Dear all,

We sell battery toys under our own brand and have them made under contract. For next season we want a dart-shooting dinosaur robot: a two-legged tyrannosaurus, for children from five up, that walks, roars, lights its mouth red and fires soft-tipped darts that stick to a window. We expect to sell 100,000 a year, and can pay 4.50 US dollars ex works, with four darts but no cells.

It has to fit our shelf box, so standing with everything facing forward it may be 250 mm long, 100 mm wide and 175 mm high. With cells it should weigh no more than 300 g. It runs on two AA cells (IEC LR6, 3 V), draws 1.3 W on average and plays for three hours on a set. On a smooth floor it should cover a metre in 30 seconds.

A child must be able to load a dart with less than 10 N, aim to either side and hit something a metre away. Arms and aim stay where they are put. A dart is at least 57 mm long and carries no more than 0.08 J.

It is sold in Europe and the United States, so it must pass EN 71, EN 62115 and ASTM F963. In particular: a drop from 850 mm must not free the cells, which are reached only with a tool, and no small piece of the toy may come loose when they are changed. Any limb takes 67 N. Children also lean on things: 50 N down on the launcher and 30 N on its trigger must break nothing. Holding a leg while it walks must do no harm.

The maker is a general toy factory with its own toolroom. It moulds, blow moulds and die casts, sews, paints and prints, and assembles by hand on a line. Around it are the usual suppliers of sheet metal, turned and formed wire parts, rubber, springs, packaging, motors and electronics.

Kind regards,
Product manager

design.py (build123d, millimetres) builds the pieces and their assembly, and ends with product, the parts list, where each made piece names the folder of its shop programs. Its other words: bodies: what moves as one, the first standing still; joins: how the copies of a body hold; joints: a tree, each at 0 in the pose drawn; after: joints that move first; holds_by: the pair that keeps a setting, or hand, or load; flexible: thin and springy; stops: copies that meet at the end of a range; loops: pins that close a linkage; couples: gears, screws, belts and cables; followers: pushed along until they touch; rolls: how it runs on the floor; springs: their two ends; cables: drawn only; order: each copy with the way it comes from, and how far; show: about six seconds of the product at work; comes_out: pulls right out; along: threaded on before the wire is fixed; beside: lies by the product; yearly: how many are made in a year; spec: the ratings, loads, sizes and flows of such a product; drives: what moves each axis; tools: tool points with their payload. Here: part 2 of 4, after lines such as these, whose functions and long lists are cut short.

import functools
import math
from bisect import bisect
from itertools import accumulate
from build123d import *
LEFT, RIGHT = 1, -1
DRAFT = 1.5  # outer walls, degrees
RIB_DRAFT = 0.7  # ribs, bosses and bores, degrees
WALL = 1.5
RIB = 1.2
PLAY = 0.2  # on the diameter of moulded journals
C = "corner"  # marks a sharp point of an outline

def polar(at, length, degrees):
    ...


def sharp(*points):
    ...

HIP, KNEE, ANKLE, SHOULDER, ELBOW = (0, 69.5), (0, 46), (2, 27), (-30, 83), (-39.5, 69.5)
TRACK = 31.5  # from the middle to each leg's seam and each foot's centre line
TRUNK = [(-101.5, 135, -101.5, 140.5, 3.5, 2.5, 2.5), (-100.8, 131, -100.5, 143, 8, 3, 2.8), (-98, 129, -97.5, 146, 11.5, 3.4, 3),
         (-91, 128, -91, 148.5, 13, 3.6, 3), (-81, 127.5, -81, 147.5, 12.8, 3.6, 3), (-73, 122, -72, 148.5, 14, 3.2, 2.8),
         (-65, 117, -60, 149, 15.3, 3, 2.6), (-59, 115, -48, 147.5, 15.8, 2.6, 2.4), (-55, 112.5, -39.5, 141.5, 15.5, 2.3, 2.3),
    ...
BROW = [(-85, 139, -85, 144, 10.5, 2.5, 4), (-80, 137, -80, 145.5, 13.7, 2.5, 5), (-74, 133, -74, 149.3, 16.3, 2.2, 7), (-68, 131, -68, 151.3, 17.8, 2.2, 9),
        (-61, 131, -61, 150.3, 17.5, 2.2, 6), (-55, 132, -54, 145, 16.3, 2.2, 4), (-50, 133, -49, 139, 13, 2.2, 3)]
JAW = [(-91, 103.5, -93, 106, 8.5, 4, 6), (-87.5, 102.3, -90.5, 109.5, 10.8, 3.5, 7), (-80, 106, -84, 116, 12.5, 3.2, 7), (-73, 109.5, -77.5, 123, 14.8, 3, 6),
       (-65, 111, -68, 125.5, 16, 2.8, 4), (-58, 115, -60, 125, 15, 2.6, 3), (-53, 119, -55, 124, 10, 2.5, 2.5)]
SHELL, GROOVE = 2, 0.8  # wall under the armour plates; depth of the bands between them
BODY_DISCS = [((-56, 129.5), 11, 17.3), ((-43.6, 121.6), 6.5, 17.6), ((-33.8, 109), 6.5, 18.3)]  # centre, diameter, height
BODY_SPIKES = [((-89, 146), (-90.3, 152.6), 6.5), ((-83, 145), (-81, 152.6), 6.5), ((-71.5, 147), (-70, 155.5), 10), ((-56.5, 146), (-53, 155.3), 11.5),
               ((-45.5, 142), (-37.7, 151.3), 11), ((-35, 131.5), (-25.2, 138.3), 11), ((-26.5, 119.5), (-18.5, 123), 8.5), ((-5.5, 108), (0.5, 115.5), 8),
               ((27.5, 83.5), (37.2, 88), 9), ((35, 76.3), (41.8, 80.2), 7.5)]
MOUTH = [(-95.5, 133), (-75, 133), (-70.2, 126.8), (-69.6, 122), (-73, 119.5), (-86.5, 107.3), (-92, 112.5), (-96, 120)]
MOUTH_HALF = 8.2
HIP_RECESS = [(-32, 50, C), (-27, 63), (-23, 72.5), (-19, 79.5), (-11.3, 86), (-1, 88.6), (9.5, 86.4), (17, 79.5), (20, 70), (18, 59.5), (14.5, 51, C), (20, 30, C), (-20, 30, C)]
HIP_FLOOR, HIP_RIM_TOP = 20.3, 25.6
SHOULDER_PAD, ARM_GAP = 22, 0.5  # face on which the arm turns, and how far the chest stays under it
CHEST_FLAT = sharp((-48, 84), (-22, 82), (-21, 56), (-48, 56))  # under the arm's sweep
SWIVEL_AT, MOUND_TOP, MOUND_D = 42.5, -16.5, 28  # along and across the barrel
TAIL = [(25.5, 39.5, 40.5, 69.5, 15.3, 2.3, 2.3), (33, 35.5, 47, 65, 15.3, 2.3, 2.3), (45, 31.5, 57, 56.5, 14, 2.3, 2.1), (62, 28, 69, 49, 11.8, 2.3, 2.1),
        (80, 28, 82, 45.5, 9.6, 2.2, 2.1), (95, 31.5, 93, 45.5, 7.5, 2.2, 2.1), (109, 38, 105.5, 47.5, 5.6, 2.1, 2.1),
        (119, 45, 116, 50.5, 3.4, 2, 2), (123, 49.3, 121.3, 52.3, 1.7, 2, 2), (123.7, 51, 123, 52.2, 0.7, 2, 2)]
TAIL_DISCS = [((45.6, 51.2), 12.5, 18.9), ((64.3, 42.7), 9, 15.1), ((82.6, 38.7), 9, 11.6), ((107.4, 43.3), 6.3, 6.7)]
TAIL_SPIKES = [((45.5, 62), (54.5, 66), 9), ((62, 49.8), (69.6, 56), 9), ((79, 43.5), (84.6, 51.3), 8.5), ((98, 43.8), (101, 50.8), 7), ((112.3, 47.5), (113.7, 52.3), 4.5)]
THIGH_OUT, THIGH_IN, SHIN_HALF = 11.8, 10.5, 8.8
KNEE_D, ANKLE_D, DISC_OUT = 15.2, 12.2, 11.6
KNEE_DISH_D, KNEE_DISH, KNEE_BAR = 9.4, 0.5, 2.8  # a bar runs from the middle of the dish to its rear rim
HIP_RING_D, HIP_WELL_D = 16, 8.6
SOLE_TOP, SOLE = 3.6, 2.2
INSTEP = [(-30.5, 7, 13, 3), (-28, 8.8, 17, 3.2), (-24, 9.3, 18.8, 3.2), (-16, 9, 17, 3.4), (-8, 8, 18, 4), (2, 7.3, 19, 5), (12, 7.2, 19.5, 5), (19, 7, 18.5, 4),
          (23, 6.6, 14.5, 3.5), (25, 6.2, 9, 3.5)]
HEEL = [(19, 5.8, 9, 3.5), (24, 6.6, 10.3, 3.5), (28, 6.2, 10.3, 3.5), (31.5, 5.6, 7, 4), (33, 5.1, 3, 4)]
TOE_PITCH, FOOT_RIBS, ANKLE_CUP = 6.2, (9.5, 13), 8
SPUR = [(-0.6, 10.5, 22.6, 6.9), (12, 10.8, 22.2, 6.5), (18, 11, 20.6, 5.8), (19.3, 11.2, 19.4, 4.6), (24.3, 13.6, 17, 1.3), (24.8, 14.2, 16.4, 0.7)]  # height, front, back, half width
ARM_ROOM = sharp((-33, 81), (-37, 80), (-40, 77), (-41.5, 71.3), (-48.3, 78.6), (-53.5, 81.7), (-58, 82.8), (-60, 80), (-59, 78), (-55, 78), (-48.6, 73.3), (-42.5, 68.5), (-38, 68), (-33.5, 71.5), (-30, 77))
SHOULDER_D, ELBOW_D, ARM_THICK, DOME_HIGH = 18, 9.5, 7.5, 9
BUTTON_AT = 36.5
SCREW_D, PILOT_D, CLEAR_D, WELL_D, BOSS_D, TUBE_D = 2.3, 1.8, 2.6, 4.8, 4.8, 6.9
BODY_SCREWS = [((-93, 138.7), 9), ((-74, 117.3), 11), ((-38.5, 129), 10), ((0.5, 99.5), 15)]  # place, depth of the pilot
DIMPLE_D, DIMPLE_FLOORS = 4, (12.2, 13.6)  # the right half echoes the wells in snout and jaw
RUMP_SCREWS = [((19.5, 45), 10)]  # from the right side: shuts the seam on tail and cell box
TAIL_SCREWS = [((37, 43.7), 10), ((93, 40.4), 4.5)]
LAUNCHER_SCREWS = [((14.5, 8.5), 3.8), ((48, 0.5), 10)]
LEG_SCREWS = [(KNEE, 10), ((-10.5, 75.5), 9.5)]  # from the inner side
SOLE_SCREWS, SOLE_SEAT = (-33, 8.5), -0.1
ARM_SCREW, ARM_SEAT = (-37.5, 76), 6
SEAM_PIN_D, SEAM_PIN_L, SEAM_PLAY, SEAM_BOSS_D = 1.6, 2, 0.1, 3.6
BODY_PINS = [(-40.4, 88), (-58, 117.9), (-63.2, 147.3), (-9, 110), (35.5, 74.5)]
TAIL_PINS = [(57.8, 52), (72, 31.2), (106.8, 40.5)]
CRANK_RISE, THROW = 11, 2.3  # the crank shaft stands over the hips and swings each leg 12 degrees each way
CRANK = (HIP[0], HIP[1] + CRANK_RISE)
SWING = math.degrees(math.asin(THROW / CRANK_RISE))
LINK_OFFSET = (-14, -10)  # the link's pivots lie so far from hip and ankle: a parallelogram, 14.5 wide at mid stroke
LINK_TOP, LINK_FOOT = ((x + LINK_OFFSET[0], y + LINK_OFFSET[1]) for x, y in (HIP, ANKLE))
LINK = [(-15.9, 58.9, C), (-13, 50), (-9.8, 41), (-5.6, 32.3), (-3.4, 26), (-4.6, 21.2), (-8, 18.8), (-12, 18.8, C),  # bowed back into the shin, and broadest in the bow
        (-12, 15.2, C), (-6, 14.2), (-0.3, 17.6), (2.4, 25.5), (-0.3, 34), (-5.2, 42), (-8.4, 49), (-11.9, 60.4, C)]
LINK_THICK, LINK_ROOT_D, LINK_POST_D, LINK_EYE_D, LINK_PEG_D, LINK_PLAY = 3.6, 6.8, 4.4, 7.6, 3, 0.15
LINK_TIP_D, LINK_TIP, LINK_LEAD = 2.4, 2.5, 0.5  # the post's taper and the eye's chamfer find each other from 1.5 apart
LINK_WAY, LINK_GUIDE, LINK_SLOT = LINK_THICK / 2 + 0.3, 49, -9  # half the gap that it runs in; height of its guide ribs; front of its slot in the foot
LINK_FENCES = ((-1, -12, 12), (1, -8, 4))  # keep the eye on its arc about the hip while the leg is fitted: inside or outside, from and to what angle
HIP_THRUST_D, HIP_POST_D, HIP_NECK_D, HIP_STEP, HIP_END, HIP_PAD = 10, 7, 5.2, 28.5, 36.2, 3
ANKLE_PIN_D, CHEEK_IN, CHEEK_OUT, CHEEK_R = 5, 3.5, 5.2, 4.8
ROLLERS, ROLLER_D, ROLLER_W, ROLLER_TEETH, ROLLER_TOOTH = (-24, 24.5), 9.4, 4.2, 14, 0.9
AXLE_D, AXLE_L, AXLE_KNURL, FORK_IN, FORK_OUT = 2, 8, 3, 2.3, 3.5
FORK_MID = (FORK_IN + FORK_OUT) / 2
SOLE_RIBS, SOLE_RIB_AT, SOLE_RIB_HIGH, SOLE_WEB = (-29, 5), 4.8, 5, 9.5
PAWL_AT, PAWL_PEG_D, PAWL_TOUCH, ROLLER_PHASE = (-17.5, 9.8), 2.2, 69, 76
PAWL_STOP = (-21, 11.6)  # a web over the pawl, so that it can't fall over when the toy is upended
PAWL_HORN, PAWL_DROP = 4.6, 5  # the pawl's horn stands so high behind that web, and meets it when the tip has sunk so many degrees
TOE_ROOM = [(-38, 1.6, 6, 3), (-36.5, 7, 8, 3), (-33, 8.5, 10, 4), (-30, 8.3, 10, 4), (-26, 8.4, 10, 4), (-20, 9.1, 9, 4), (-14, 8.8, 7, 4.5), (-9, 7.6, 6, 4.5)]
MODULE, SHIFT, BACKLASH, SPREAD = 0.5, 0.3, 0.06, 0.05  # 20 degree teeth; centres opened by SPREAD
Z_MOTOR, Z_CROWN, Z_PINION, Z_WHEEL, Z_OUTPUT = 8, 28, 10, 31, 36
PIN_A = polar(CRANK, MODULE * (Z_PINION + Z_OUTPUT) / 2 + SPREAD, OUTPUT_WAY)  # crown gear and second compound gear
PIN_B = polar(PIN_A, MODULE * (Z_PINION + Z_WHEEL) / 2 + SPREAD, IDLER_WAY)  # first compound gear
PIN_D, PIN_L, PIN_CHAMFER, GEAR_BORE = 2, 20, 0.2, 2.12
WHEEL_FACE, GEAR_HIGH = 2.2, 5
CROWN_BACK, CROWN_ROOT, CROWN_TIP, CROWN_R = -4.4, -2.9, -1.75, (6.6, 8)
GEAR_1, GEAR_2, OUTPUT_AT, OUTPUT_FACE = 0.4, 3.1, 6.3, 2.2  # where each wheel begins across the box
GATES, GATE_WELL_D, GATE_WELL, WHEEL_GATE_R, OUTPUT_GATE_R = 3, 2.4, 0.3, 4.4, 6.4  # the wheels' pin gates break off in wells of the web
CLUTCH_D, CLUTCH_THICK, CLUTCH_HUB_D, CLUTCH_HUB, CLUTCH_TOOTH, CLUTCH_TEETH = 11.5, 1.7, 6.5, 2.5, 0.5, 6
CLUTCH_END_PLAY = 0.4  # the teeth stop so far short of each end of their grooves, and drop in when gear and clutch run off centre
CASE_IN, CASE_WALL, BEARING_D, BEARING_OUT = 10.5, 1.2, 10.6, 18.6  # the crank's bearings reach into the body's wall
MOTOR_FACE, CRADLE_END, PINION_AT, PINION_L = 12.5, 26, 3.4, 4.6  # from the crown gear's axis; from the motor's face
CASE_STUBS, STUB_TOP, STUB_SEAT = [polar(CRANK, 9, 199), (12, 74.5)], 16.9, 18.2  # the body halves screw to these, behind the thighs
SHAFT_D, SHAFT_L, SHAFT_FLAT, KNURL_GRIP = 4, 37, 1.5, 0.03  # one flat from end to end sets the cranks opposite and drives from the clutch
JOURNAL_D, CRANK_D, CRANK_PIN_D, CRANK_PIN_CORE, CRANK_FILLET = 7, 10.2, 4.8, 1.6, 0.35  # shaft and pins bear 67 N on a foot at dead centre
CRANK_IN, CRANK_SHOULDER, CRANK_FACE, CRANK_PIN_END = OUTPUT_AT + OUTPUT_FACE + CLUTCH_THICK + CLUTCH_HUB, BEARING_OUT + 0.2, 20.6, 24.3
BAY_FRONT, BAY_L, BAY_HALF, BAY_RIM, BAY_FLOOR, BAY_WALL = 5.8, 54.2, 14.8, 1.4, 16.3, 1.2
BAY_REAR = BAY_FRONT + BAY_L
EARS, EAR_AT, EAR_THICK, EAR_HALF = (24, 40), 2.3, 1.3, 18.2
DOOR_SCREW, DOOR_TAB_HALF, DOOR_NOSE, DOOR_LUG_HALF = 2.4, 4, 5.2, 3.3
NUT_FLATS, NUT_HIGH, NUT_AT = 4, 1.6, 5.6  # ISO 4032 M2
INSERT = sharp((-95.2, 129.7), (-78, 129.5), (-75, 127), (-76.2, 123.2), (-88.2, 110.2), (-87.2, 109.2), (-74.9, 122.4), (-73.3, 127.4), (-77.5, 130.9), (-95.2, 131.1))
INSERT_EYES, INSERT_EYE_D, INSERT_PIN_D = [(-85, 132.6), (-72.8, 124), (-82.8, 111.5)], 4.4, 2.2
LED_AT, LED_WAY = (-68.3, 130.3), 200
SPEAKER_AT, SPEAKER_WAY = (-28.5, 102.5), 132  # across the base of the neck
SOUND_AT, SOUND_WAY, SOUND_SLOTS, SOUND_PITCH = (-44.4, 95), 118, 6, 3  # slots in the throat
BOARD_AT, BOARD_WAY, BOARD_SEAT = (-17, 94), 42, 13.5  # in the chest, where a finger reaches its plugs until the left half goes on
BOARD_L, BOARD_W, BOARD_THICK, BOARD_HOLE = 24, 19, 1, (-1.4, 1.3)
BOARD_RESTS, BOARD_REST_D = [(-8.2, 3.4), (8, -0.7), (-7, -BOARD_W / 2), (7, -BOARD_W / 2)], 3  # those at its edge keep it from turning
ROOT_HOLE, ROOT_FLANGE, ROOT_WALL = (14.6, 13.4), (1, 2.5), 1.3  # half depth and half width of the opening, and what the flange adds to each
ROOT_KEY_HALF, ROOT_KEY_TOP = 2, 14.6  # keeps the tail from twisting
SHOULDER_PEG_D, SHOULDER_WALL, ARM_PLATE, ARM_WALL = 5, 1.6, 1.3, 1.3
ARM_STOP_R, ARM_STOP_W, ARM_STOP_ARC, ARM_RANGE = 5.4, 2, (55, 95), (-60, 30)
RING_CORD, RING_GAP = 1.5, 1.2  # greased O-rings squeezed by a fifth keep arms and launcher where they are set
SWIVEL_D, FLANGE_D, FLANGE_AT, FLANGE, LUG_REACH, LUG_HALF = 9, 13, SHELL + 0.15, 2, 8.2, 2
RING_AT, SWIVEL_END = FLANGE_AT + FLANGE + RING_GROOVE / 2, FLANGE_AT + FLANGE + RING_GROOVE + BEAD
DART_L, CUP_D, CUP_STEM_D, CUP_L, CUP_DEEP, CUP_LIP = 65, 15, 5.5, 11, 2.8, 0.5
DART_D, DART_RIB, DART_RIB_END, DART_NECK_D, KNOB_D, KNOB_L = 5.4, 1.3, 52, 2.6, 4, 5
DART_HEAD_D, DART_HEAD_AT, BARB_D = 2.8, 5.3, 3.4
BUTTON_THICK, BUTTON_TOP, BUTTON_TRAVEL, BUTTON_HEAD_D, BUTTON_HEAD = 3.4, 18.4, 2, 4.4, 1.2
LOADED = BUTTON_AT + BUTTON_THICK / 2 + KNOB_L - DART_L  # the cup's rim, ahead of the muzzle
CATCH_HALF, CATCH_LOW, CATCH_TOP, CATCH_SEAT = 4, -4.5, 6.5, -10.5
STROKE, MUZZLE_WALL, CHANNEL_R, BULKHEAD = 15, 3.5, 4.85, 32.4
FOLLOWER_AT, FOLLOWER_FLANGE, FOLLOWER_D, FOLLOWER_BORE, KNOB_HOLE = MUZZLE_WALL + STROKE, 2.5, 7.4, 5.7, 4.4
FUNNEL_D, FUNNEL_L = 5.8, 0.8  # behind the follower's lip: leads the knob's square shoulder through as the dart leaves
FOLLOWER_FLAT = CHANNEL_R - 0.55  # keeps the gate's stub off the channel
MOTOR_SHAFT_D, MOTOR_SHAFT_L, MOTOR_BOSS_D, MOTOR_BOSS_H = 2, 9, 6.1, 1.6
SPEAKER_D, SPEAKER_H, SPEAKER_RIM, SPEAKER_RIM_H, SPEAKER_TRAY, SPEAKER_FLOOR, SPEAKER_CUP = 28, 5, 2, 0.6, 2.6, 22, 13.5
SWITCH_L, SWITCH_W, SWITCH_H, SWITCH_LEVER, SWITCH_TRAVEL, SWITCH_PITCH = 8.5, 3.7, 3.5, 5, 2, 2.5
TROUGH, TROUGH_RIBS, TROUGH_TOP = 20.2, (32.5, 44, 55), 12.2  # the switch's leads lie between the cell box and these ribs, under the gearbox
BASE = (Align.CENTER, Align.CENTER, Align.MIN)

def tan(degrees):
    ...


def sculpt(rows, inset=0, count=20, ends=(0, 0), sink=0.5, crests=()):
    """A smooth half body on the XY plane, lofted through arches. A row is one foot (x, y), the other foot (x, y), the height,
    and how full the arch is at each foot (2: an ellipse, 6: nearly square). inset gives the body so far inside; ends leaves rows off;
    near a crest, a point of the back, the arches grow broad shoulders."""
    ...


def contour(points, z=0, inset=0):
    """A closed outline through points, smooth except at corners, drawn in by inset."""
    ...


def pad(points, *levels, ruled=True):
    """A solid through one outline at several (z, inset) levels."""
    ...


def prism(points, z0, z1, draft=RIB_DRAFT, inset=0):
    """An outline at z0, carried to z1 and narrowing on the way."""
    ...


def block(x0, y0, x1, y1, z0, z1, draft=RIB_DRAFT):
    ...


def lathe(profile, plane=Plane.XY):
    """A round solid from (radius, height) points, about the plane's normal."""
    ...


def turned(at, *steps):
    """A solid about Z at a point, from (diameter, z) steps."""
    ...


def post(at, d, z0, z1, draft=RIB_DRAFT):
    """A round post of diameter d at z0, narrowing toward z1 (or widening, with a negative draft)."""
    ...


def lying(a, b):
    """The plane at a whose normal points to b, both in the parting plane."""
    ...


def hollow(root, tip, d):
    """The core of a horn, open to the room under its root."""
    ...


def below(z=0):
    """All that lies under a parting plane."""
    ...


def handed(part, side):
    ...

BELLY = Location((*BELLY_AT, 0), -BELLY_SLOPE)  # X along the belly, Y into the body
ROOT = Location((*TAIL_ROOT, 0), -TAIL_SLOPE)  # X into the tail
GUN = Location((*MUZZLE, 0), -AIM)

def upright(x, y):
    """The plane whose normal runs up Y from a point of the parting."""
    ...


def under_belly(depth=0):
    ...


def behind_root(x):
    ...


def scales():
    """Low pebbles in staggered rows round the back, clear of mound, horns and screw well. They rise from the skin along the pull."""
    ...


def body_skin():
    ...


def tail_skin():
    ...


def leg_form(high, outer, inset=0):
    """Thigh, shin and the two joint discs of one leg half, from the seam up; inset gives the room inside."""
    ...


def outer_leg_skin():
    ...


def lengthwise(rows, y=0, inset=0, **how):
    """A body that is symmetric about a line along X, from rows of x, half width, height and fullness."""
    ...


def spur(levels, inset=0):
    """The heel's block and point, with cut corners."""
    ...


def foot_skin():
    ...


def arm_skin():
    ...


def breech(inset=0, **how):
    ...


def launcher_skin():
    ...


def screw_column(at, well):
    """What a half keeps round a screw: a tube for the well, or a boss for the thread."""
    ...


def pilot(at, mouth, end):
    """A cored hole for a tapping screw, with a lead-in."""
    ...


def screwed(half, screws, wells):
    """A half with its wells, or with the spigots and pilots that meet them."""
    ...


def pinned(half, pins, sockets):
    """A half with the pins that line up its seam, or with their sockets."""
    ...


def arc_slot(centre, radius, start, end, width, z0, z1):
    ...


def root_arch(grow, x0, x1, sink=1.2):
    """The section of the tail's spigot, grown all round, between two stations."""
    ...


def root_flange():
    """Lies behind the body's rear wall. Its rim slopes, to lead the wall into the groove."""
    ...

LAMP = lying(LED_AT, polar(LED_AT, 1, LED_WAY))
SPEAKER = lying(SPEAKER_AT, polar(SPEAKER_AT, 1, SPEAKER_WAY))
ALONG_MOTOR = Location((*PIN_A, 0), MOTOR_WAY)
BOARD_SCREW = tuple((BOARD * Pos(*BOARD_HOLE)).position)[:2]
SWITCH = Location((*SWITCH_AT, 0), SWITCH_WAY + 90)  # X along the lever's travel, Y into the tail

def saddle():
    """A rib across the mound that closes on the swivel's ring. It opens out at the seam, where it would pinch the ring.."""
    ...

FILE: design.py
@functools.cache
def body_room():
    """The hollow of a body half, less the seats and ribs that both halves have.."""
    with BuildPart() as room:
        add(sculpt(TRUNK, SHELL, 44, ends=(1, 0), sink=1.2))
        add(sculpt(JAW, WALL, ends=(2, 2), sink=1.4))
        add(sculpt(BROW, SHELL + 0.3, ends=(3, 3), sink=1.6))
        add(GUN * lathe([(0, -10), (11.8, -10), (11.5, -6.5), (10, -3.6), (8.4, -SHELL - 0.04), (0, -SHELL + 0.06)], upright(SWIVEL_AT, MOUND_TOP)))
        add([hollow(*horn) for horn in BODY_SPIKES if horn[2] > 8])
        add([post(at, d - 2.5, 8, top - WALL, 1) for at, d, top in BODY_DISCS])
        add(prism(CHEST_FLAT, SHOULDER_PAD - ARM_GAP - WALL, 30, -10, -1), mode=Mode.SUBTRACT)
        add(post(SHOULDER, SHOULDER_D - 4.2, 11, SHOULDER_PAD - 1, DRAFT))
        add(prism(HIP_RECESS, HIP_FLOOR - WALL, 30, -DRAFT, -WALL), mode=Mode.SUBTRACT)
        add(post(SHOULDER, SHOULDER_D + 3, SHOULDER_PAD - SHOULDER_WALL, 30, -10), mode=Mode.SUBTRACT)
        add([under_belly(WALL), behind_root(-SHELL)], mode=Mode.SUBTRACT)
        add(BELLY * block(EARS[0], EAR_AT + EAR_THICK + 0.15, EARS[1], EAR_AT + EAR_THICK + 0.15 + RIB, BAY_HALF + BAY_WALL + 0.2, 30, -RIB_DRAFT), mode=Mode.SUBTRACT)  # holds the cell box
        add(Location((*SPEAKER_AT, 0), SPEAKER_WAY) * block(-2.3, -8.5, 1.3, 8.5, 9.5, 30, -RIB_DRAFT), mode=Mode.SUBTRACT)  # speaker seat
        add(Location((*LED_AT, 0), LED_WAY) * block(-1.1, -3.1, 2.1, 3.1, -2, 30, -RIB_DRAFT), mode=Mode.SUBTRACT)  # lamp seat
        add(GUN * block(SWIVEL_AT + LUG_HALF, MOUND_TOP - RING_AT, SWIVEL_AT + LUG_HALF + WALL, MOUND_TOP - 1, FLANGE_D / 2 - 0.1, 16, 0), mode=Mode.SUBTRACT)  # swivel stop
        add(GUN * saddle(), mode=Mode.SUBTRACT)
        add(BELLY * block(-5, NUT_AT + NUT_HIGH + 0.3, DOOR_SCREW - 1.3, NUT_AT + NUT_HIGH + 0.3 + RIB, -2, 30, -RIB_DRAFT), mode=Mode.SUBTRACT)  # backs the door's nut
        add([post(at, SEAM_BOSS_D, -2, 30, -RIB_DRAFT) for at in BODY_PINS], mode=Mode.SUBTRACT)
        add(post(CRANK, BEARING_D + 2.8, STUB_TOP + 0.2, 22, -RIB_DRAFT), mode=Mode.SUBTRACT)  # collar round the crank's bearing
        add([post(at, TUBE_D + 0.3, STUB_TOP, 22, -RIB_DRAFT) for at in CASE_STUBS], mode=Mode.SUBTRACT)
        add(BELLY * block(24.5, 4.3, 46, 26.5, HIP_FLOOR - HIP_PAD, 22, -DRAFT), mode=Mode.SUBTRACT)  # carries the posts of hip and link
        add(prism(sharp(*MOUTH), -1.8, MOUTH_HALF, 0.5))
    return room.part


def body_openings():
    """Holes and seats of a body half, hidden by legs, arms, tail, launcher and door.."""
    bore = (SWIVEL_D + 0.15) / 2
    cell_opening = [block(BAY_FRONT - BAY_WALL - 0.3, -3, BAY_REAR + BAY_WALL + 0.3, 5, -1, BAY_HALF + BAY_WALL + 0.15, 0.5),
                    prism(sharp((-3, -3.2), (6, -3.2), (6, 7), (-1.2, 7), (-1.2, NUT_AT - 1), (-0.2, BAY_RIM + 0.2), (-3, BAY_RIM + 0.2)), -1.1, DOOR_LUG_HALF + 0.2, 0.5)]  # and the door's lug
    return [post(HIP, HIP_POST_D - 3.2, 16, HIP_STEP - WALL), pilot(HIP, HIP_END, HIP_STEP + 0.3), post(LINK_TOP, LINK_ROOT_D - 3.6, 16, TRACK - LINK_WAY - WALL, DRAFT),
            turned(CRANK, (BEARING_D + 1.6, STUB_TOP - 0.2), (BEARING_D + PLAY, STUB_TOP + 0.5), (BEARING_D + PLAY, 21)),
            *(turned(at, (CLEAR_D, 16), (CLEAR_D, STUB_SEAT), (WELL_D, STUB_SEAT), (WELL_D, 21)) for at in CASE_STUBS),
            post(SHOULDER, SHOULDER_PEG_D + 0.15, 19, 23, 0),
            arc_slot(SHOULDER, ARM_STOP_R, *map(sum, zip(ARM_STOP_ARC, ARM_RANGE)), ARM_STOP_W + 0.2, SHOULDER_PAD - SHOULDER_WALL - 0.3, 23),
            root_arch(0, -SHELL - 0.6, 1), ROOT * block(-SHELL - 0.8, -ROOT_KEY_HALF - 0.15, 1.2, ROOT_KEY_HALF + 0.15, 12, ROOT_KEY_TOP + 0.2),
            GUN * lathe([(0, -SHELL - 0.3), (bore + 0.7, -SHELL - 0.3), (bore, 0.4 - SHELL), (bore, 1), (0, 1)], upright(SWIVEL_AT, MOUND_TOP)),
            *(BELLY * cut for cut in cell_opening),
            lathe([(0, -3), (12, -3), (12, -1.6), (12.8, -1.15), (SPEAKER_D / 2 + 0.1, -1.15), (SPEAKER_D / 2 + 0.1, 0.05), (12.8, 0.05), (12, 0.5), (12, 2), (0, 2)], SPEAKER),
            lathe([(0, -2), (1.55, -2), (1.55, -0.35), (1.75, -0.05), (2, -0.05), (2, 1.05), (1.75, 1.05), (1.55, 1.35), (1.55, 3), (0, 3)], LAMP),
            *(Location((*polar(SOUND_AT, k * SOUND_PITCH, SOUND_WAY), 0), SOUND_WAY - 90) * block(-2.5, -0.8, 3.5, 0.8, -1, 3.2, 1) for k in range(SOUND_SLOTS))]


def body_half(side):
    thrust = TRACK - THIGH_IN - 0.2
    with BuildPart() as room:
        add(body_room())
        add([screw_column(at, side == LEFT) for at, _ in BODY_SCREWS] + [screw_column(at, side == RIGHT) for at, _ in RUMP_SCREWS], mode=Mode.SUBTRACT)
        add([turned(at, (INSERT_PIN_D - 0.6, 4), (INSERT_PIN_D, 4.6), (INSERT_PIN_D + 0.1, MOUTH_HALF), (INSERT_EYE_D - 0.6, MOUTH_HALF), (INSERT_EYE_D - 0.4, 16))
             for at in INSERT_EYES], mode=Mode.SUBTRACT)
        if side == RIGHT:  # boss and rests of the board, and the ribs of the trough
            board = block(-BOARD_L / 2, -BOARD_W / 2 - 0.1, BOARD_L / 2, BOARD_W / 2, BOARD_SEAT, BOARD_SEAT - 3, -10)
            rests = [Location((*BOARD_AT, 0), BOARD_WAY) * (post(at, BOARD_REST_D, BOARD_SEAT - BOARD_THICK, 26, -RIB_DRAFT) - board) for at in BOARD_RESTS]
            add([post(BOARD_SCREW, BOSS_D, BOARD_SEAT, 26, -RIB_DRAFT), *rests], mode=Mode.SUBTRACT)
            add([BELLY * block(x - 1.5, TROUGH, x + 1.5, TROUGH + RIB, TROUGH_TOP, 26, -RIB_DRAFT) for x in TROUGH_RIBS], mode=Mode.SUBTRACT)
    with BuildPart() as half:
        add(body_skin())
        add(room.part, mode=Mode.SUBTRACT)
        add([turned(HIP, (HIP_THRUST_D + 0.4, HIP_FLOOR - 0.5), (HIP_THRUST_D, thrust), (HIP_POST_D, thrust), (HIP_POST_D - 0.18, HIP_STEP), (HIP_NECK_D + 0.16, HIP_STEP),
                    (HIP_NECK_D, HIP_END - 0.4), (HIP_NECK_D - 0.8, HIP_END)),
             turned(LINK_TOP, (LINK_ROOT_D, HIP_FLOOR - 0.5), (LINK_ROOT_D - 0.8, TRACK - LINK_WAY), (LINK_POST_D + 0.04, TRACK - LINK_WAY), (LINK_POST_D - 0.04, TRACK + LINK_WAY),
                    (LINK_TIP_D, TRACK + LINK_WAY + LINK_TIP))])
        add(body_openings(), mode=Mode.SUBTRACT)
        if side == RIGHT:
            add(pilot(BOARD_SCREW, BOARD_SEAT, BOARD_SEAT + 5.6), mode=Mode.SUBTRACT)
            add([turned(at, (DIMPLE_D - 0.8, floor), (DIMPLE_D, floor + 0.5), (DIMPLE_D + 0.3, floor + 4)) for (at, _), floor in zip(BODY_SCREWS, DIMPLE_FLOORS)], mode=Mode.SUBTRACT)
        add(screwed(screwed(half.part, BODY_SCREWS, side == LEFT), RUMP_SCREWS, side == RIGHT), mode=Mode.REPLACE)
        add(pinned(half.part, BODY_PINS, side == LEFT), mode=Mode.REPLACE)
        add(scales())
    return half.part


def make_left_body_half():
    return body_half(LEFT)


def make_right_body_half():
    return handed(body_half(RIGHT), RIGHT)


# ---------------------------------------------------------------- tail halves
def tail_half(side):
    switch_half, switch_high = SWITCH_L / 2 + 0.1, SWITCH_H + 0.1
    with BuildPart() as room:
        add(sculpt(TAIL, SHELL, 30, ends=(0, 4), sink=1.4))
        add([post(at, d - 2.5, -1, top - WALL, 1) for at, d, top in TAIL_DISCS])
        add([hollow(*horn) for horn in TAIL_SPIKES if horn[2] > 8])
        add(ROOT * block(-30, -40, 1.7, 40, -2, 40, -RIB_DRAFT), mode=Mode.SUBTRACT)
        add(root_arch(-0.15 - ROOT_WALL, -6, 2.5, 1.6))
        add([screw_column(at, side == LEFT) for at, _ in TAIL_SCREWS], mode=Mode.SUBTRACT)
        add([post(at, SEAM_BOSS_D, -2, 20, -RIB_DRAFT) for at in TAIL_PINS], mode=Mode.SUBTRACT)
        add(SWITCH * block(-switch_half - RIB, -8, switch_half + RIB, RIB, -2, 16, -RIB_DRAFT), mode=Mode.SUBTRACT)  # switch pocket
        add([SWITCH * block(x0, -switch_high, x1, 0.05, -1.8, 7.5, 0.55) for x0, x1 in ((-switch_half, -RIB / 2), (RIB / 2, switch_half))])
        add(SWITCH * block(-1, -switch_high, 1, 0.05, -1.8, SWITCH_W / 2 + 0.1, RIB_DRAFT))
        add(SWITCH * block(-3.3, -1, 3.3, 3, -1.7, 0.8))
    with BuildPart() as half:
        add(tail_skin())
        add(root_arch(-0.15, -SHELL - 1, 1))
        add(root_flange())
        add(ROOT * block(-SHELL - 0.6, -ROOT_KEY_HALF, 0.8, ROOT_KEY_HALF, 12.5, ROOT_KEY_TOP))
        add([room.part, below()], mode=Mode.SUBTRACT)
        add(SWITCH * block(-2.5, -9, 2.5, -2, -1, 1.1, 0), mode=Mode.SUBTRACT)  # slot for the switch's lever
    return handed(pinned(screwed(half.part, TAIL_SCREWS, side == LEFT), TAIL_PINS, side == LEFT), side)


def make_left_tail_half():
    return tail_half(LEFT)


def make_right_tail_half():
    return tail_half(RIGHT)


# ---------------------------------------------------------------- mouth insert
def make_mouth_insert():
    """Palate, throat and tongue in one translucent strip, lit from behind."""
    with BuildPart() as insert:
        add(prism(INSERT, 0, MOUTH_HALF - 0.1, 0.6))
        add([post(at, INSERT_EYE_D, 0, MOUTH_HALF - 0.1) for at in INSERT_EYES])
        add([post(at, INSERT_PIN_D + 0.1, 0, MOUTH_HALF, -RIB_DRAFT) for at in INSERT_EYES], mode=Mode.SUBTRACT)
        mirror(about=Plane.XY)
    return insert.part


# ---------------------------------------------------------------- arms
def arm_room(gap, z0, z1):
    with BuildPart() as room:
        add(prism(ARM_ROOM, z0, z1, DRAFT, gap))
        add(post(SHOULDER, SHOULDER_D - 2 * (ARM_WALL + gap), z0, min(z1, 3.5), DRAFT))
    return room.part


def arm(side):
    r = SHOULDER_D - 2 * ARM_WALL
    with BuildPart() as room:
        add(arm_room(0, -0.5, ARM_THICK - ARM_WALL))
        add(turned(SHOULDER, (r - 0.3, 3), (r - 2.4, 6), (r - 7, DOME_HIGH - 1.5)))
        add(post(ARM_SCREW, TUBE_D, ARM_SEAT - RIB, 12, -RIB_DRAFT), mode=Mode.SUBTRACT)
    with BuildPart() as shell:
        add(arm_skin())
        add(room.part, mode=Mode.SUBTRACT)
        add(turned(ARM_SCREW, (CLEAR_D, 3), (CLEAR_D, ARM_SEAT), (WELL_D, ARM_SEAT), (WELL_D + 0.2, 12)), mode=Mode.SUBTRACT)
    return handed(shell.part, side)


def arm_plate(side):
    """Closes the arm's inner side, and carries the shoulder peg and its stop lug.."""
    reach = Vector(*SHOULDER) - Vector(*ARM_SCREW)
    with BuildPart() as plate:
        add(arm_room(0.12, 0, ARM_PLATE))
        add([post(ARM_SCREW, BOSS_D - 0.4, 1, ARM_SEAT - RIB), post(SHOULDER, BOSS_D, 1, DOME_HIGH - 1.5)])
        add(Location((*ARM_SCREW, 0), math.degrees(math.atan2(reach.Y, reach.X))) * block(0, -RIB / 2, reach.length, RIB / 2, 1, ARM_SEAT - RIB - 0.4))  # ties the two bosses
        add([post(SHOULDER, SHOULDER_PEG_D, 0.5, -SHOULDER_WALL - RING_GAP, 0), arc_slot(SHOULDER, ARM_STOP_R, *ARM_STOP_ARC, ARM_STOP_W, 0.2 - SHOULDER_WALL, 0.5)])
        add([pilot(ARM_SCREW, ARM_SEAT - RIB, -0.5), pilot(SHOULDER, -SHOULDER_WALL - RING_GAP, 6)], mode=Mode.SUBTRACT)
    return handed(plate.part, side)


def make_left_arm():
    return arm(LEFT)


def make_right_arm():
    return arm(RIGHT)


def make_left_arm_plate():
    return arm_plate(LEFT)


def make_right_arm_plate():
    return arm_plate(RIGHT)


# ---------------------------------------------------------------- legs
EYE_R, EYE_WAY = math.hypot(*LINK_OFFSET), math.degrees(math.atan2(LINK_OFFSET[1], LINK_OFFSET[0]))  # the link's eye, from the hip


def fence(way, start, end):
    """A curved rib beside the arc of the link's eye, with a lead-in at the seam.."""
    near = EYE_R + way * (LINK_EYE_D / 2 + 0.25)
    arcs = [[polar(HIP, r, EYE_WAY + a) for a in angles] for r, angles in ((near, (start, (start + end) / 2, end)), (near + way * RIB, (end, (start + end) / 2, start)))]
    return pad([p for a, b, c in arcs for p in ((*a, C), b, (*c, C))], (-0.5, 0.3), (0.5, 0), (THIGH_IN, -0.1))


def leg_half(outer):
    """One half of a leg, from the seam up, with what both halves have: ankle pin, link guide and the gap for the foot."""
    high, cheek = THIGH_OUT if outer else THIGH_IN, CRANK_PIN_D / 2 + WALL
    with BuildPart() as room:
        add(leg_form(high, outer, WALL))
        add([screw_column(at, not outer) for at, _ in LEG_SCREWS], mode=Mode.SUBTRACT)
        add(block(-16, LINK_GUIDE, -6, LINK_GUIDE + RIB, LINK_WAY + 0.2, 13, -RIB_DRAFT), mode=Mode.SUBTRACT)
        add(turned(ANKLE, (ANKLE_PIN_D - 0.8, CHEEK_IN - 0.3), (ANKLE_PIN_D, CHEEK_IN + 0.1), (ANKLE_PIN_D, CHEEK_OUT + 0.2), (6.6, CHEEK_OUT + 0.2), (6.8, 13)), mode=Mode.SUBTRACT)
        if outer:
            add(post(HIP, HIP_WELL_D + 2.4, HIP_END - TRACK - 1.7, 13, -RIB_DRAFT), mode=Mode.SUBTRACT)
        else:
            add(post(HIP, HIP_POST_D + 2.8, TRACK - HIP_STEP + 1.5, 13, -RIB_DRAFT), mode=Mode.SUBTRACT)
            add(block(CRANK[0] - cheek, HIP[1] + 2, CRANK[0] + cheek, HIP[1] + 19, TRACK - CRANK_PIN_END, 13, -RIB_DRAFT), mode=Mode.SUBTRACT)
            add([fence(*each) for each in LINK_FENCES], mode=Mode.SUBTRACT)
    with BuildPart() as half:
        add(outer_leg_skin() if outer else leg_form(high, outer))
        add(room.part, mode=Mode.SUBTRACT)
        add(post(ANKLE, 2.6, 2, DISC_OUT - WALL), mode=Mode.SUBTRACT)
        add(block(-15, 15, 15, ANKLE[1] + 1.5, -1, CHEEK_OUT + 0.3) - post(ANKLE, 7, -2, 8, 0), mode=Mode.SUBTRACT)
    return screwed(half.part, LEG_SCREWS, not outer)


@functools.cache
def outer_leg():
    seat = HIP_END - TRACK - 0.2
    with BuildPart() as half:
        add(leg_half(True))
        add(turned(HIP, (HIP_NECK_D + PLAY + 0.1, 0), (HIP_NECK_D + PLAY + 0.1, seat), (HIP_WELL_D - 0.3, seat), (HIP_WELL_D, 15)), mode=Mode.SUBTRACT)
        with BuildSketch(Plane((*KNEE, DISC_OUT + 0.4 - KNEE_DISH))):
            Circle(KNEE_DISH_D / 2)
            SlotCenterPoint((KNEE_D / 2, 0), (0, 0), KNEE_BAR, mode=Mode.SUBTRACT)
        extrude(amount=2 * KNEE_DISH, mode=Mode.SUBTRACT)
        add(lathe([(3.2, DISC_OUT + 0.1), (3.5, DISC_OUT - 0.3), (4, DISC_OUT - 0.3), (4.3, DISC_OUT + 0.1)], Plane((*ANKLE, 0))), mode=Mode.SUBTRACT)
    return half.part


@functools.cache
def inner_leg():
    with BuildPart() as half:
        add(leg_half(False))
        add(turned(HIP, (HIP_POST_D + PLAY - 0.15, 3), (HIP_POST_D + PLAY, THIGH_IN - 0.4), (HIP_POST_D + PLAY + 1.2, THIGH_IN + 0.2)), mode=Mode.SUBTRACT)
        add(arc_slot(HIP, EYE_R, EYE_WAY - SWING - 1, EYE_WAY + SWING + 1, LINK_ROOT_D + 0.5, THIGH_IN - 2, 12), mode=Mode.SUBTRACT)  # passes the link's post
        with BuildSketch(Plane((*CRANK, THIGH_IN - 0.5))) as slot:  # the crank pin runs here
            SlotCenterToCenter(2 * THROW + 0.2, CRANK_PIN_D + PLAY, rotation=90)
        extrude(slot.sketch, amount=-3.5, mode=Mode.SUBTRACT)
        extrude(slot.sketch, amount=1, taper=-45, mode=Mode.SUBTRACT)
    return half.part


def make_left_outer_leg():
    return outer_leg()


def make_right_outer_leg():
    return handed(outer_leg(), RIGHT)


def make_left_inner_leg():
    return handed(inner_leg(), RIGHT)


def make_right_inner_leg():
    return inner_leg()


def make_link():
    """Keeps the foot parallel to the body.."""
    bore = LINK_POST_D + LINK_PLAY
    with BuildPart() as link:
        with BuildSketch():
            add(Face(contour(LINK)))
            with Locations(LINK_TOP):
                Circle(LINK_EYE_D / 2)
        extrude(amount=LINK_THICK / 2)
        add(turned(LINK_TOP, (bore, 0), (bore, LINK_THICK / 2 - LINK_LEAD), (bore + 2 * LINK_LEAD, LINK_THICK / 2)), mode=Mode.SUBTRACT)
        add(turned(LINK_FOOT, (4.2, 0), (4.2, FORK_IN - 0.2), (LINK_PEG_D, FORK_IN - 0.2), (LINK_PEG_D, FORK_OUT + 0.2)))
        mirror(about=Plane.XY)
    return link.part


# ---------------------------------------------------------------- feet
# What turns in a foot lies in a notch of two ribs, closed by the sole: x, height, diameter, play.
FOOT_SEATS = [(ROLLERS[1], ROLLER_D / 2 - SOLE_TOP, AXLE_D, PLAY), (ROLLERS[0], ROLLER_D / 2 - SOLE_TOP, AXLE_D, PLAY),
              (PAWL_AT[0], PAWL_AT[1] - SOLE_TOP, PAWL_PEG_D, PLAY), (LINK_FOOT[0], LINK_FOOT[1] - SOLE_TOP, LINK_PEG_D, LINK_PLAY)]
FORKS = [(ROLLERS[0] - 2.6, LINK_SLOT + 0.3), (ROLLERS[1] - 2.6, ROLLERS[1] + 2.6)]  # the ribs, from and to
ANKLE_AXIS = Plane((ANKLE[0], 0, ANKLE[1] - SOLE_TOP), x_dir=(1, 0, 0), z_dir=(0, -1, 0))

@functools.cache
def foot_shell():
    """The foot before its ankle holes."""
    with BuildPart() as room:
        add(lengthwise(INSTEP, 0, WALL, ends=(1, 1), sink=1))
        add(lengthwise(HEEL, 0, WALL, count=12, ends=(0, 2), sink=1.2))
        add(lengthwise(TOE_ROOM, count=10, sink=1.4))
        add(block(-41.8, -1.3, -36.5, 1.3, -1.1, 5, 3))
        add(spur([SPUR[0], SPUR[2], (22, 12.5, 18.2, 2.8)], WALL + 0.1))
        add(lathe([(0, -15), (ANKLE_CUP + WALL, -15), (ANKLE_CUP + WALL, 15), (0, 15)], ANKLE_AXIS), mode=Mode.SUBTRACT)
        with BuildSketch(Plane.XZ.offset(-6), mode=Mode.PRIVATE) as notches:
            for x, z, d, play in FOOT_SEATS:
                with Locations((x, z - 10)):
                    SlotCenterToCenter(20, d + play, rotation=90)
        cuts = [Solid.extrude(notch, (0, -12, 0)) for notch in notches.sketch.faces()]
        add([block(x0, y - 0.55, x1, y + 0.55, -2, 22, -0.55) - cuts for x0, x1 in FORKS for y in (-FORK_MID, FORK_MID)], mode=Mode.SUBTRACT)
        add(block(PAWL_STOP[0] - RIB / 2, -FORK_MID, PAWL_STOP[0] + RIB / 2, FORK_MID, PAWL_STOP[1] - SOLE_TOP, 22, -0.55), mode=Mode.SUBTRACT)
        add([post((x, 0), BOSS_D, SOLE_SEAT + RIB, 22, -RIB_DRAFT) for x in SOLE_SCREWS], mode=Mode.SUBTRACT)
    with BuildPart() as foot:
        add(foot_skin())
        with BuildSketch(ANKLE_AXIS, mode=Mode.PRIVATE) as cheek:
            Circle(CHEEK_R)
            Polygon((-CHEEK_R - 0.4, -9), (CHEEK_R + 0.4, -9), (CHEEK_R, 0), (-CHEEK_R, 0), align=None)
        add(Solid.extrude(cheek.sketch.face().moved(Pos(0, 6, 0)), (0, -12, 0)) & block(-20, -CHEEK_OUT, 20, CHEEK_OUT, 13, 30))
        add(room.part, mode=Mode.SUBTRACT)
        add(block(ANKLE[0] - 6, -CHEEK_IN, ANKLE[0] + 6, CHEEK_IN, ANKLE[1] - SOLE_TOP - 5.5, 32, -RIB_DRAFT), mode=Mode.SUBTRACT)
        add(block(LINK_SLOT, -LINK_WAY, ANKLE[0] + 2.3, LINK_WAY, 12, 32, -RIB_DRAFT), mode=Mode.SUBTRACT)  # the link's way
        add([pilot((x, 0), SOLE_SEAT + RIB, depth) for x, depth in zip(SOLE_SCREWS, (13, 14.5))], mode=Mode.SUBTRACT)
    return foot.part


def make_foot():
    with BuildPart() as foot:
        add(foot_shell())
        with BuildSketch(ANKLE_AXIS):
            Circle((ANKLE_PIN_D + PLAY) / 2)
        extrude(amount=CHEEK_OUT + 1, both=True, mode=Mode.SUBTRACT)
    return foot.part


def make_sole():
    with BuildPart() as sole:
        extrude(foot_skin().faces().sort_by(Axis.Z)[0], SOLE, dir=(0, 0, -1))
        add([post((x, 0), TUBE_D, -0.5, SOLE_SEAT + RIB, 0) for x in SOLE_SCREWS])
        for x, z, d, play in FOOT_SEATS[2:]:  # pillars close the notches of pawl and link
            add([block(x - d / 2, y - 0.65, x + d / 2, y + 0.65, -0.5, z - (d + play) / 2, 0.6) for y in (-FORK_MID, FORK_MID)])
        add(block(LINK_FOOT[0] - RIB / 2, -FORK_MID, LINK_FOOT[0] + RIB / 2, FORK_MID, -0.5, SOLE_WEB, 0.6))
        add([block(SOLE_RIBS[0], y - 0.55, SOLE_RIBS[1], y + 0.55, -0.5, SOLE_RIB_HIGH, 0.6) for y in (-SOLE_RIB_AT, SOLE_RIB_AT)])  # carry the link's thrust
        add([turned((x, 0), (WELL_D, -3), (WELL_D, SOLE_SEAT), (CLEAR_D, SOLE_SEAT), (CLEAR_D, 2)) for x in SOLE_SCREWS], mode=Mode.SUBTRACT)
        with Locations(*[(x, 0, 0) for x in ROLLERS]):
            Box(ROLLER_D + 0.4, 2 * FORK_IN, 6, mode=Mode.SUBTRACT)
    return sole.part


def make_roller():
    """Firm TPE (90 Shore A), which grips a smooth floor. Its saw teeth are both tread and ratchet."""
    pitch = 360 / ROLLER_TEETH
    rim = [polar((0, 0), ROLLER_D / 2 - low, ROLLER_PHASE + pitch * (k + f)) for k in range(ROLLER_TEETH) for low, f in ((ROLLER_TOOTH, 0), (0, 0), (0, 0.3))]
    with BuildPart() as roller:
        with BuildSketch():
            Polygon(*rim, align=None)
        extrude(amount=ROLLER_W / 2 - 0.7)
        Cylinder(2, ROLLER_W / 2, align=BASE)
        Cylinder(AXLE_D / 2 - 0.03, ROLLER_W, mode=Mode.SUBTRACT)
        mirror(about=Plane.XY)
    return roller.part


def make_pawl():
    """Lies on the front roller by its own weight, and stops it rolling back. Its horn keeps a forced roller from dragging it past centre.."""
    tip = polar((ROLLERS[0] - PAWL_AT[0], ROLLER_D / 2 - PAWL_AT[1]), ROLLER_D / 2 - ROLLER_TOOTH + 0.24, PAWL_TOUCH)
    web = PAWL_STOP[0] + RIB / 2 - PAWL_AT[0]
    with BuildPart() as pawl:
        with BuildSketch():
            Circle(1.8)
            Polygon(tip, polar(tip, 1.9, 22), (0, -1.2), (0, 1.2), polar(tip, 3, 50), polar(tip, 1.5, PAWL_TOUCH), align=None)
            Polygon((-1.2, 0.8), (1.4, 0.8), (web + 1, PAWL_HORN), (web, PAWL_HORN), (web, PAWL_HORN - 0.8), align=None, rotation=-PAWL_DROP)
        extrude(amount=1.2)
        add(turned((0, 0), (3.2, 0), (3.2, FORK_IN - 0.2), (PAWL_PEG_D, FORK_IN - 0.2), (PAWL_PEG_D, FORK_OUT + 0.2)))
        mirror(about=Plane.XY)
    return pawl.part


# ---------------------------------------------------------------- launcher
BORE = lying((0, 0), (1, 0))


def launcher_half(side):
    front, rear = BUTTON_AT - BUTTON_THICK / 2 - 0.15, BUTTON_AT + BUTTON_THICK / 2
    with BuildPart() as room:
        add(breech(WALL + 0.1, ends=(2, 5), sink=1.2))
        add(lathe([(0, MUZZLE_WALL - 0.06), (6, MUZZLE_WALL + 0.04), (7.3, 6.5), (9, 8), (9, 19.8), (7.4, 21.5), (7.6, 29), (0, 29)], BORE))
        add(lathe([(0, -RING_AT - 0.3), (2.6, -RING_AT), (2.6, 1), (4.5, 6.5), (0, 6.5)], upright(SWIVEL_AT, MOUND_TOP)))
        add(below(-0.8), mode=Mode.SUBTRACT)
        add([block(2, y - RIB / 2, BULKHEAD + 1, y + RIB / 2, -2, 16, -0.55) for y in (-CHANNEL_R - 0.7, CHANNEL_R + 0.7)], mode=Mode.SUBTRACT)  # the follower's channel
        add(block(2, -RIB / 2, BULKHEAD + 1, RIB / 2, CHANNEL_R, 16, -0.55), mode=Mode.SUBTRACT)
        add([block(x0, -14, x1, 14, -2, 16, -0.55) for x0, x1 in ((BULKHEAD, front), (rear + 0.1, rear + 0.1 + RIB))], mode=Mode.SUBTRACT)  # guides of the catch
        add([block(front - 1, y0, rear + 1, y1, -2, 16, -0.55) for y0, y1 in ((CATCH_SEAT - 3, CATCH_SEAT - 0.04), (CATCH_TOP + 0.06, CATCH_TOP + RIB))], mode=Mode.SUBTRACT)
        add(block(front - 1, -RIB / 2, rear + 1, RIB / 2, CATCH_HALF + 0.15, 16, -0.55), mode=Mode.SUBTRACT)
        add([screw_column(at, side == LEFT) for at, _ in LAUNCHER_SCREWS], mode=Mode.SUBTRACT)
    with BuildPart() as half:
        add(launcher_skin())
        add(room.part, mode=Mode.SUBTRACT)
        add(lathe([(0, -1), (DART_D / 2 + 0.8, -1), (DART_D / 2 + 0.2, 0.6), (DART_D / 2 + 0.2, 5), (KNOB_HOLE / 2, 5), (KNOB_HOLE / 2, rear + 2), (0, rear + 2)], BORE), mode=Mode.SUBTRACT)
        add(lathe([(0, 0), (BUTTON_THICK / 2 + 0.15, 0), (BUTTON_THICK / 2 + 0.15, 10), (0, 10)], upright(BUTTON_AT, CATCH_TOP - 1)), mode=Mode.SUBTRACT)
    return handed(screwed(half.part, LAUNCHER_SCREWS, side == LEFT), side)


def make_left_launcher_half():
    return launcher_half(LEFT)


def make_right_launcher_half():
    return launcher_half(RIGHT)


def make_fire_button():
    """Peg and catch in one, about the bore: the window's lower edge stands in the dart's neck. Y is up, Z along the bore."""
    with BuildPart() as button:
        with BuildSketch():
            with Locations((0, (CATCH_LOW + CATCH_TOP) / 2)):
                RectangleRounded(2 * CATCH_HALF, CATCH_TOP - CATCH_LOW, 0.6)
            with Locations((0, -DART_NECK_D / 2 - 0.05)):
                RectangleRounded(KNOB_HOLE + 0.2, KNOB_HOLE + 1.5, 0.5, align=(Align.CENTER, Align.MIN), mode=Mode.SUBTRACT)
        extrude(amount=BUTTON_THICK / 2, both=True)
        r, head = BUTTON_THICK / 2 - 0.05, BUTTON_HEAD_D / 2
        add(lathe([(0, CATCH_TOP - 1), (r, CATCH_TOP - 1), (r, BUTTON_TOP - BUTTON_HEAD - 0.6), (head, BUTTON_TOP - BUTTON_HEAD), (head, BUTTON_TOP - 0.4), (head - 0.4, BUTTON_TOP),
                   (0, BUTTON_TOP)], upright(0, 0)))
        add(lathe([(0, CATCH_LOW + 1), (1.1, CATCH_LOW + 1), (1.1, CATCH_SEAT + BUTTON_TRAVEL), (0, CATCH_SEAT + BUTTON_TRAVEL)], upright(0, 0)))  # spring guide and stop
    return button.part


def make_follower():
    """A sleeve inside the launch spring: its lip pushes on the dart's ribs, and lets the knob through.."""
    lip = LOADED + DART_RIB_END - FOLLOWER_AT
    with BuildPart() as follower:
        with BuildSketch(Plane.XZ):
            Polygon((FOLLOWER_BORE / 2 + 0.6, 0), (CHANNEL_R - 0.15, 0), (CHANNEL_R - 0.15, FOLLOWER_FLANGE), (FOLLOWER_D / 2 + 0.12, FOLLOWER_FLANGE), (FOLLOWER_D / 2, lip + RIB),
                    (FUNNEL_D / 2, lip + RIB), (KNOB_HOLE / 2, lip + RIB - FUNNEL_L), (KNOB_HOLE / 2, lip), (FOLLOWER_BORE / 2 - 0.05, lip), (FOLLOWER_BORE / 2 + 0.07, 0.6), align=None)
        revolve(axis=Axis.Z)
        split(bisect_by=Plane.YZ.offset(FOLLOWER_FLAT), keep=Keep.BOTTOM)
    return follower.part


def make_dart_shaft():
    """Along X from the cup's rim: barbed head, collar, four ribs, neck and knob."""
    r, neck, head, knob = DART_D / 2, DART_NECK_D / 2, DART_HEAD_D / 2, DART_L - KNOB_L
    with BuildPart() as shaft:
        add(lathe([(0, DART_HEAD_AT), (head - 0.3, DART_HEAD_AT), (BARB_D / 2, DART_HEAD_AT + 1.6), (BARB_D / 2, DART_HEAD_AT + 2), (head, DART_HEAD_AT + 2), (head, CUP_L),
                   (r + 0.1, CUP_L), (r + 0.1, CUP_L + 1), (neck, CUP_L + 1), (neck, knob), (KNOB_D / 2, knob), (KNOB_D / 2, DART_L - 1.8), (0.9, DART_L), (0, DART_L)], BORE))
        with BuildSketch(Plane.YZ.offset(CUP_L + 0.5)):
            Rectangle(DART_D + 1, DART_RIB)
            Rectangle(DART_RIB, DART_D + 1)
            Circle(r, mode=Mode.INTERSECT)
        extrude(amount=DART_RIB_END - CUP_L - 0.5)
    return shaft.part


def make_suction_cup():
    """Along X from its rim. Moulded over the shaft's barbed head, which keys it on."""
    r, stem, head = CUP_D / 2, CUP_STEM_D / 2, DART_HEAD_D / 2
    with BuildPart() as cup:
        with BuildSketch():
            with BuildLine():
                ThreePointArc((CUP_DEEP, 0), (2.1, r / 2), (0, r - CUP_LIP))
                Polyline((0, r - CUP_LIP), (0, r), (CUP_LIP, r - 0.05))
                ThreePointArc((CUP_LIP, r - 0.05), (2.6, 5), (4, stem + 0.1))
                Polyline((4, stem + 0.1), (CUP_L, stem), (CUP_L, head), (DART_HEAD_AT + 2, head), (DART_HEAD_AT + 2, BARB_D / 2), (DART_HEAD_AT + 1.6, BARB_D / 2),
                         (DART_HEAD_AT, head - 0.3), (DART_HEAD_AT, 0), (CUP_DEEP, 0))
            make_face()
        revolve(axis=Axis.X)
    return cup.part


# ---------------------------------------------------------------- gears
def toothed(teeth, shift, z0, z1):
    """A spur gear's blank with involute flanks, one tooth on +X."""
    pitch, origin = MODULE * teeth / 2, (0, 0)
    base, tip, root = pitch * math.cos(math.radians(20)), pitch + MODULE * (shift + (0.9 if teeth < 12 else 1.15)), pitch - MODULE * (1.25 - shift)
    involute = lambda r: math.tan(a := math.acos(min(base / r, 1))) - a
    half = lambda r: math.degrees((MODULE * (math.pi / 2 + 2 * shift * tan(20)) - BACKLASH) / (2 * pitch) + involute(pitch) - involute(r))
    radii, edges = (root, (max(root, base) + tip) / 2, tip), []
    for k in range(teeth):
        at = 360 * k / teeth
        up, down = ([(*polar(origin, r, at + way * half(r)), z0) for r in radii] for way in (-1, 1))
        edges += [Edge.make_three_point_arc(*up), Edge.make_line(up[-1], down[-1]), Edge.make_three_point_arc(*down[::-1]),
                  Edge.make_line(down[0], (*polar(origin, root, at + 360 / teeth - half(root)), z0))]
    return Solid.extrude(Face(Wire(edges)), (0, 0, z1 - z0))


def ridge(r0, r1, z0, z1, wide0, wide1, angle):
    """A radial tooth on a face; wide0 and wide1 are its widths at root and crest, each at the inner and outer end."""
    ends = [Wire.make_polygon([(r, -w0 / 2, z0), (r, w0 / 2, z0), (r, w1 / 2, z1), (r, -w1 / 2, z1)]) for r, w0, w1 in zip((r0, r1), wide0, wide1)]
    return Rot(0, 0, angle) * Solid.make_loft(ends, True)


def clutch_teeth(z, short=0):
    return [ridge(3 + short, CLUTCH_D / 2 - 0.4 - short, z + 0.1, z - CLUTCH_TOOTH, (1.8, 1.8), (0.6, 0.6), 360 * k / CLUTCH_TEETH) for k in range(CLUTCH_TEETH)]


def gate_spots(radius):
    return [polar((0, 0), radius, 360 * k / GATES) for k in range(GATES)]


def gate_wells(radius):
    return [turned(at, (GATE_WELL_D + GATE_WELL, 0), (GATE_WELL_D, GATE_WELL)) for at in gate_spots(radius)]


def flatted(grow, z0, z1):
    """The section of the crank shaft, grown on its diameter, with the flat toward +Y."""
    with BuildPart() as bar:
        with BuildSketch(Plane.XY.offset(z0)):
            Circle((SHAFT_D + grow) / 2)
            split(bisect_by=Plane.XZ.offset(-SHAFT_FLAT - grow / 2))
        extrude(amount=z1 - z0)
    return bar.part


def keyed_bore(grow, mouth, end):
    """A bore for the crank shaft, with a lead-in."""
    faces = [flatted(grow + more, z, z + 1).faces().sort_by(Axis.Z)[0] for more, z in ((0.6, mouth), (0, mouth + 0.5), (0, end))]
    return Solid.make_loft([face.outer_wire() for face in faces], True)


def make_motor_pinion():
    with BuildPart() as pinion:
        add(toothed(Z_MOTOR, SHIFT, 0, PINION_L))
        Cylinder(MOTOR_SHAFT_D / 2 - 0.015, 2 * PINION_L, mode=Mode.SUBTRACT)
    return pinion.part


def make_crown_gear():
    with BuildPart() as gear:
        add(post((0, 0), 2 * CROWN_R[1] + 0.2, CROWN_BACK, CROWN_ROOT, 0))
        add([ridge(*CROWN_R, CROWN_ROOT - 0.1, CROWN_TIP, (0.95, 1.3), (0.36, 0.3), 360 * k / Z_CROWN) for k in range(Z_CROWN)])
        add(toothed(Z_PINION, SHIFT, CROWN_ROOT - 0.1, GEAR_2 - 0.2))
        Cylinder(GEAR_BORE / 2, 20, mode=Mode.SUBTRACT)
    return gear.part


def make_compound_gear():
    with BuildPart() as gear:
        add(toothed(Z_WHEEL, -SHIFT, 0, WHEEL_FACE))
        add(toothed(Z_PINION, SHIFT, 1, GEAR_HIGH))
        add(gate_wells(WHEEL_GATE_R), mode=Mode.SUBTRACT)
        Cylinder(GEAR_BORE / 2, 20, mode=Mode.SUBTRACT)
    return gear.part


def make_output_gear():
    """Free on the crank shaft: the spring holds its six grooves on the clutch, so that it slips when a leg is held."""
    with BuildPart() as gear:
        add(toothed(Z_OUTPUT, -SHIFT, 0, OUTPUT_FACE))
        add(clutch_teeth(OUTPUT_FACE) + gate_wells(OUTPUT_GATE_R), mode=Mode.SUBTRACT)
        Cylinder((SHAFT_D + PLAY) / 2, 20, mode=Mode.SUBTRACT)
    return gear.part


def make_clutch():
    """Slips on over the shaft's flat, and its hub rests against the left crank."""
    with BuildPart() as clutch:
        Cylinder(CLUTCH_D / 2, CLUTCH_THICK, align=BASE)
        add(turned((0, 0), (CLUTCH_HUB_D, 1), (CLUTCH_HUB_D, CLUTCH_THICK + CLUTCH_HUB - 0.2), (CLUTCH_HUB_D - 0.4, CLUTCH_THICK + CLUTCH_HUB)))
        add(clutch_teeth(0, CLUTCH_END_PLAY))
        add(keyed_bore(PLAY, 0, CLUTCH_THICK + CLUTCH_HUB), mode=Mode.SUBTRACT)
    return clutch.part


def dowel(d, length, **place):
    with BuildPart() as pin:
        Cylinder(d / 2, length, **place)
        chamfer(pin.edges().filter_by(GeomType.CIRCLE), PIN_CHAMFER)
    return pin.part


def make_crank_shaft():
    with BuildPart() as shaft:  # the knurls under the cranks are drawn plain
        add(dowel(SHAFT_D, SHAFT_L))
        split(bisect_by=Plane.XZ.offset(-SHAFT_FLAT))
    return shaft.part


def make_axle():
    return dowel(AXLE_D, AXLE_L)  # the knurl under the roller is drawn plain


def make_crank():
    """Journal, shoulder and pin in one, pressed on the shaft's knurl. The pin stands square to the flat, so that two cranks can only go on opposite."""
    with BuildPart() as crank:
        add(turned((0, 0), (JOURNAL_D - 0.7, CRANK_IN), (JOURNAL_D - 0.12, CRANK_IN + 0.3), (JOURNAL_D, CRANK_SHOULDER), (CRANK_D + 0.1, CRANK_SHOULDER), (CRANK_D, CRANK_FACE)))
        add(turned((THROW, 0), (CRANK_PIN_D + 0.03, CRANK_FACE), (CRANK_PIN_D - 0.03, CRANK_PIN_END - 0.6), (CRANK_PIN_D - 1.2, CRANK_PIN_END)))
        fillet(crank.edges().filter_by_position(Axis.Z, CRANK_FACE, CRANK_FACE).sort_by(SortBy.RADIUS)[0], CRANK_FILLET)
        add(post((THROW, 0), CRANK_PIN_CORE, CRANK_PIN_END, CRANK_FACE + CRANK_FILLET), mode=Mode.SUBTRACT)
        add(keyed_bore(-KNURL_GRIP, CRANK_IN, SHAFT_L / 2), mode=Mode.SUBTRACT)
    return crank.part


# ---------------------------------------------------------------- gearbox halves
def gear_room(grow, z0, z1):
    """The tub round the three gear stacks and the motor pinion, grown by a wall."""
    tip = lambda teeth: MODULE * (teeth + 2 - 2 * SHIFT) + 1.4 + 2 * grow
    with BuildPart() as room:
        add([post(at, tip(teeth), z0, z1, draft) for at, teeth, draft in ((CRANK, Z_OUTPUT, 1), (PIN_B, Z_WHEEL, 7), (PIN_A, Z_WHEEL + 1, 1))])
        add(ALONG_MOTOR * block(0, -5 - grow, MOTOR_FACE - CASE_WALL + grow - 0.1 * bool(grow), 5 + grow, z0, z1))
    return room.part
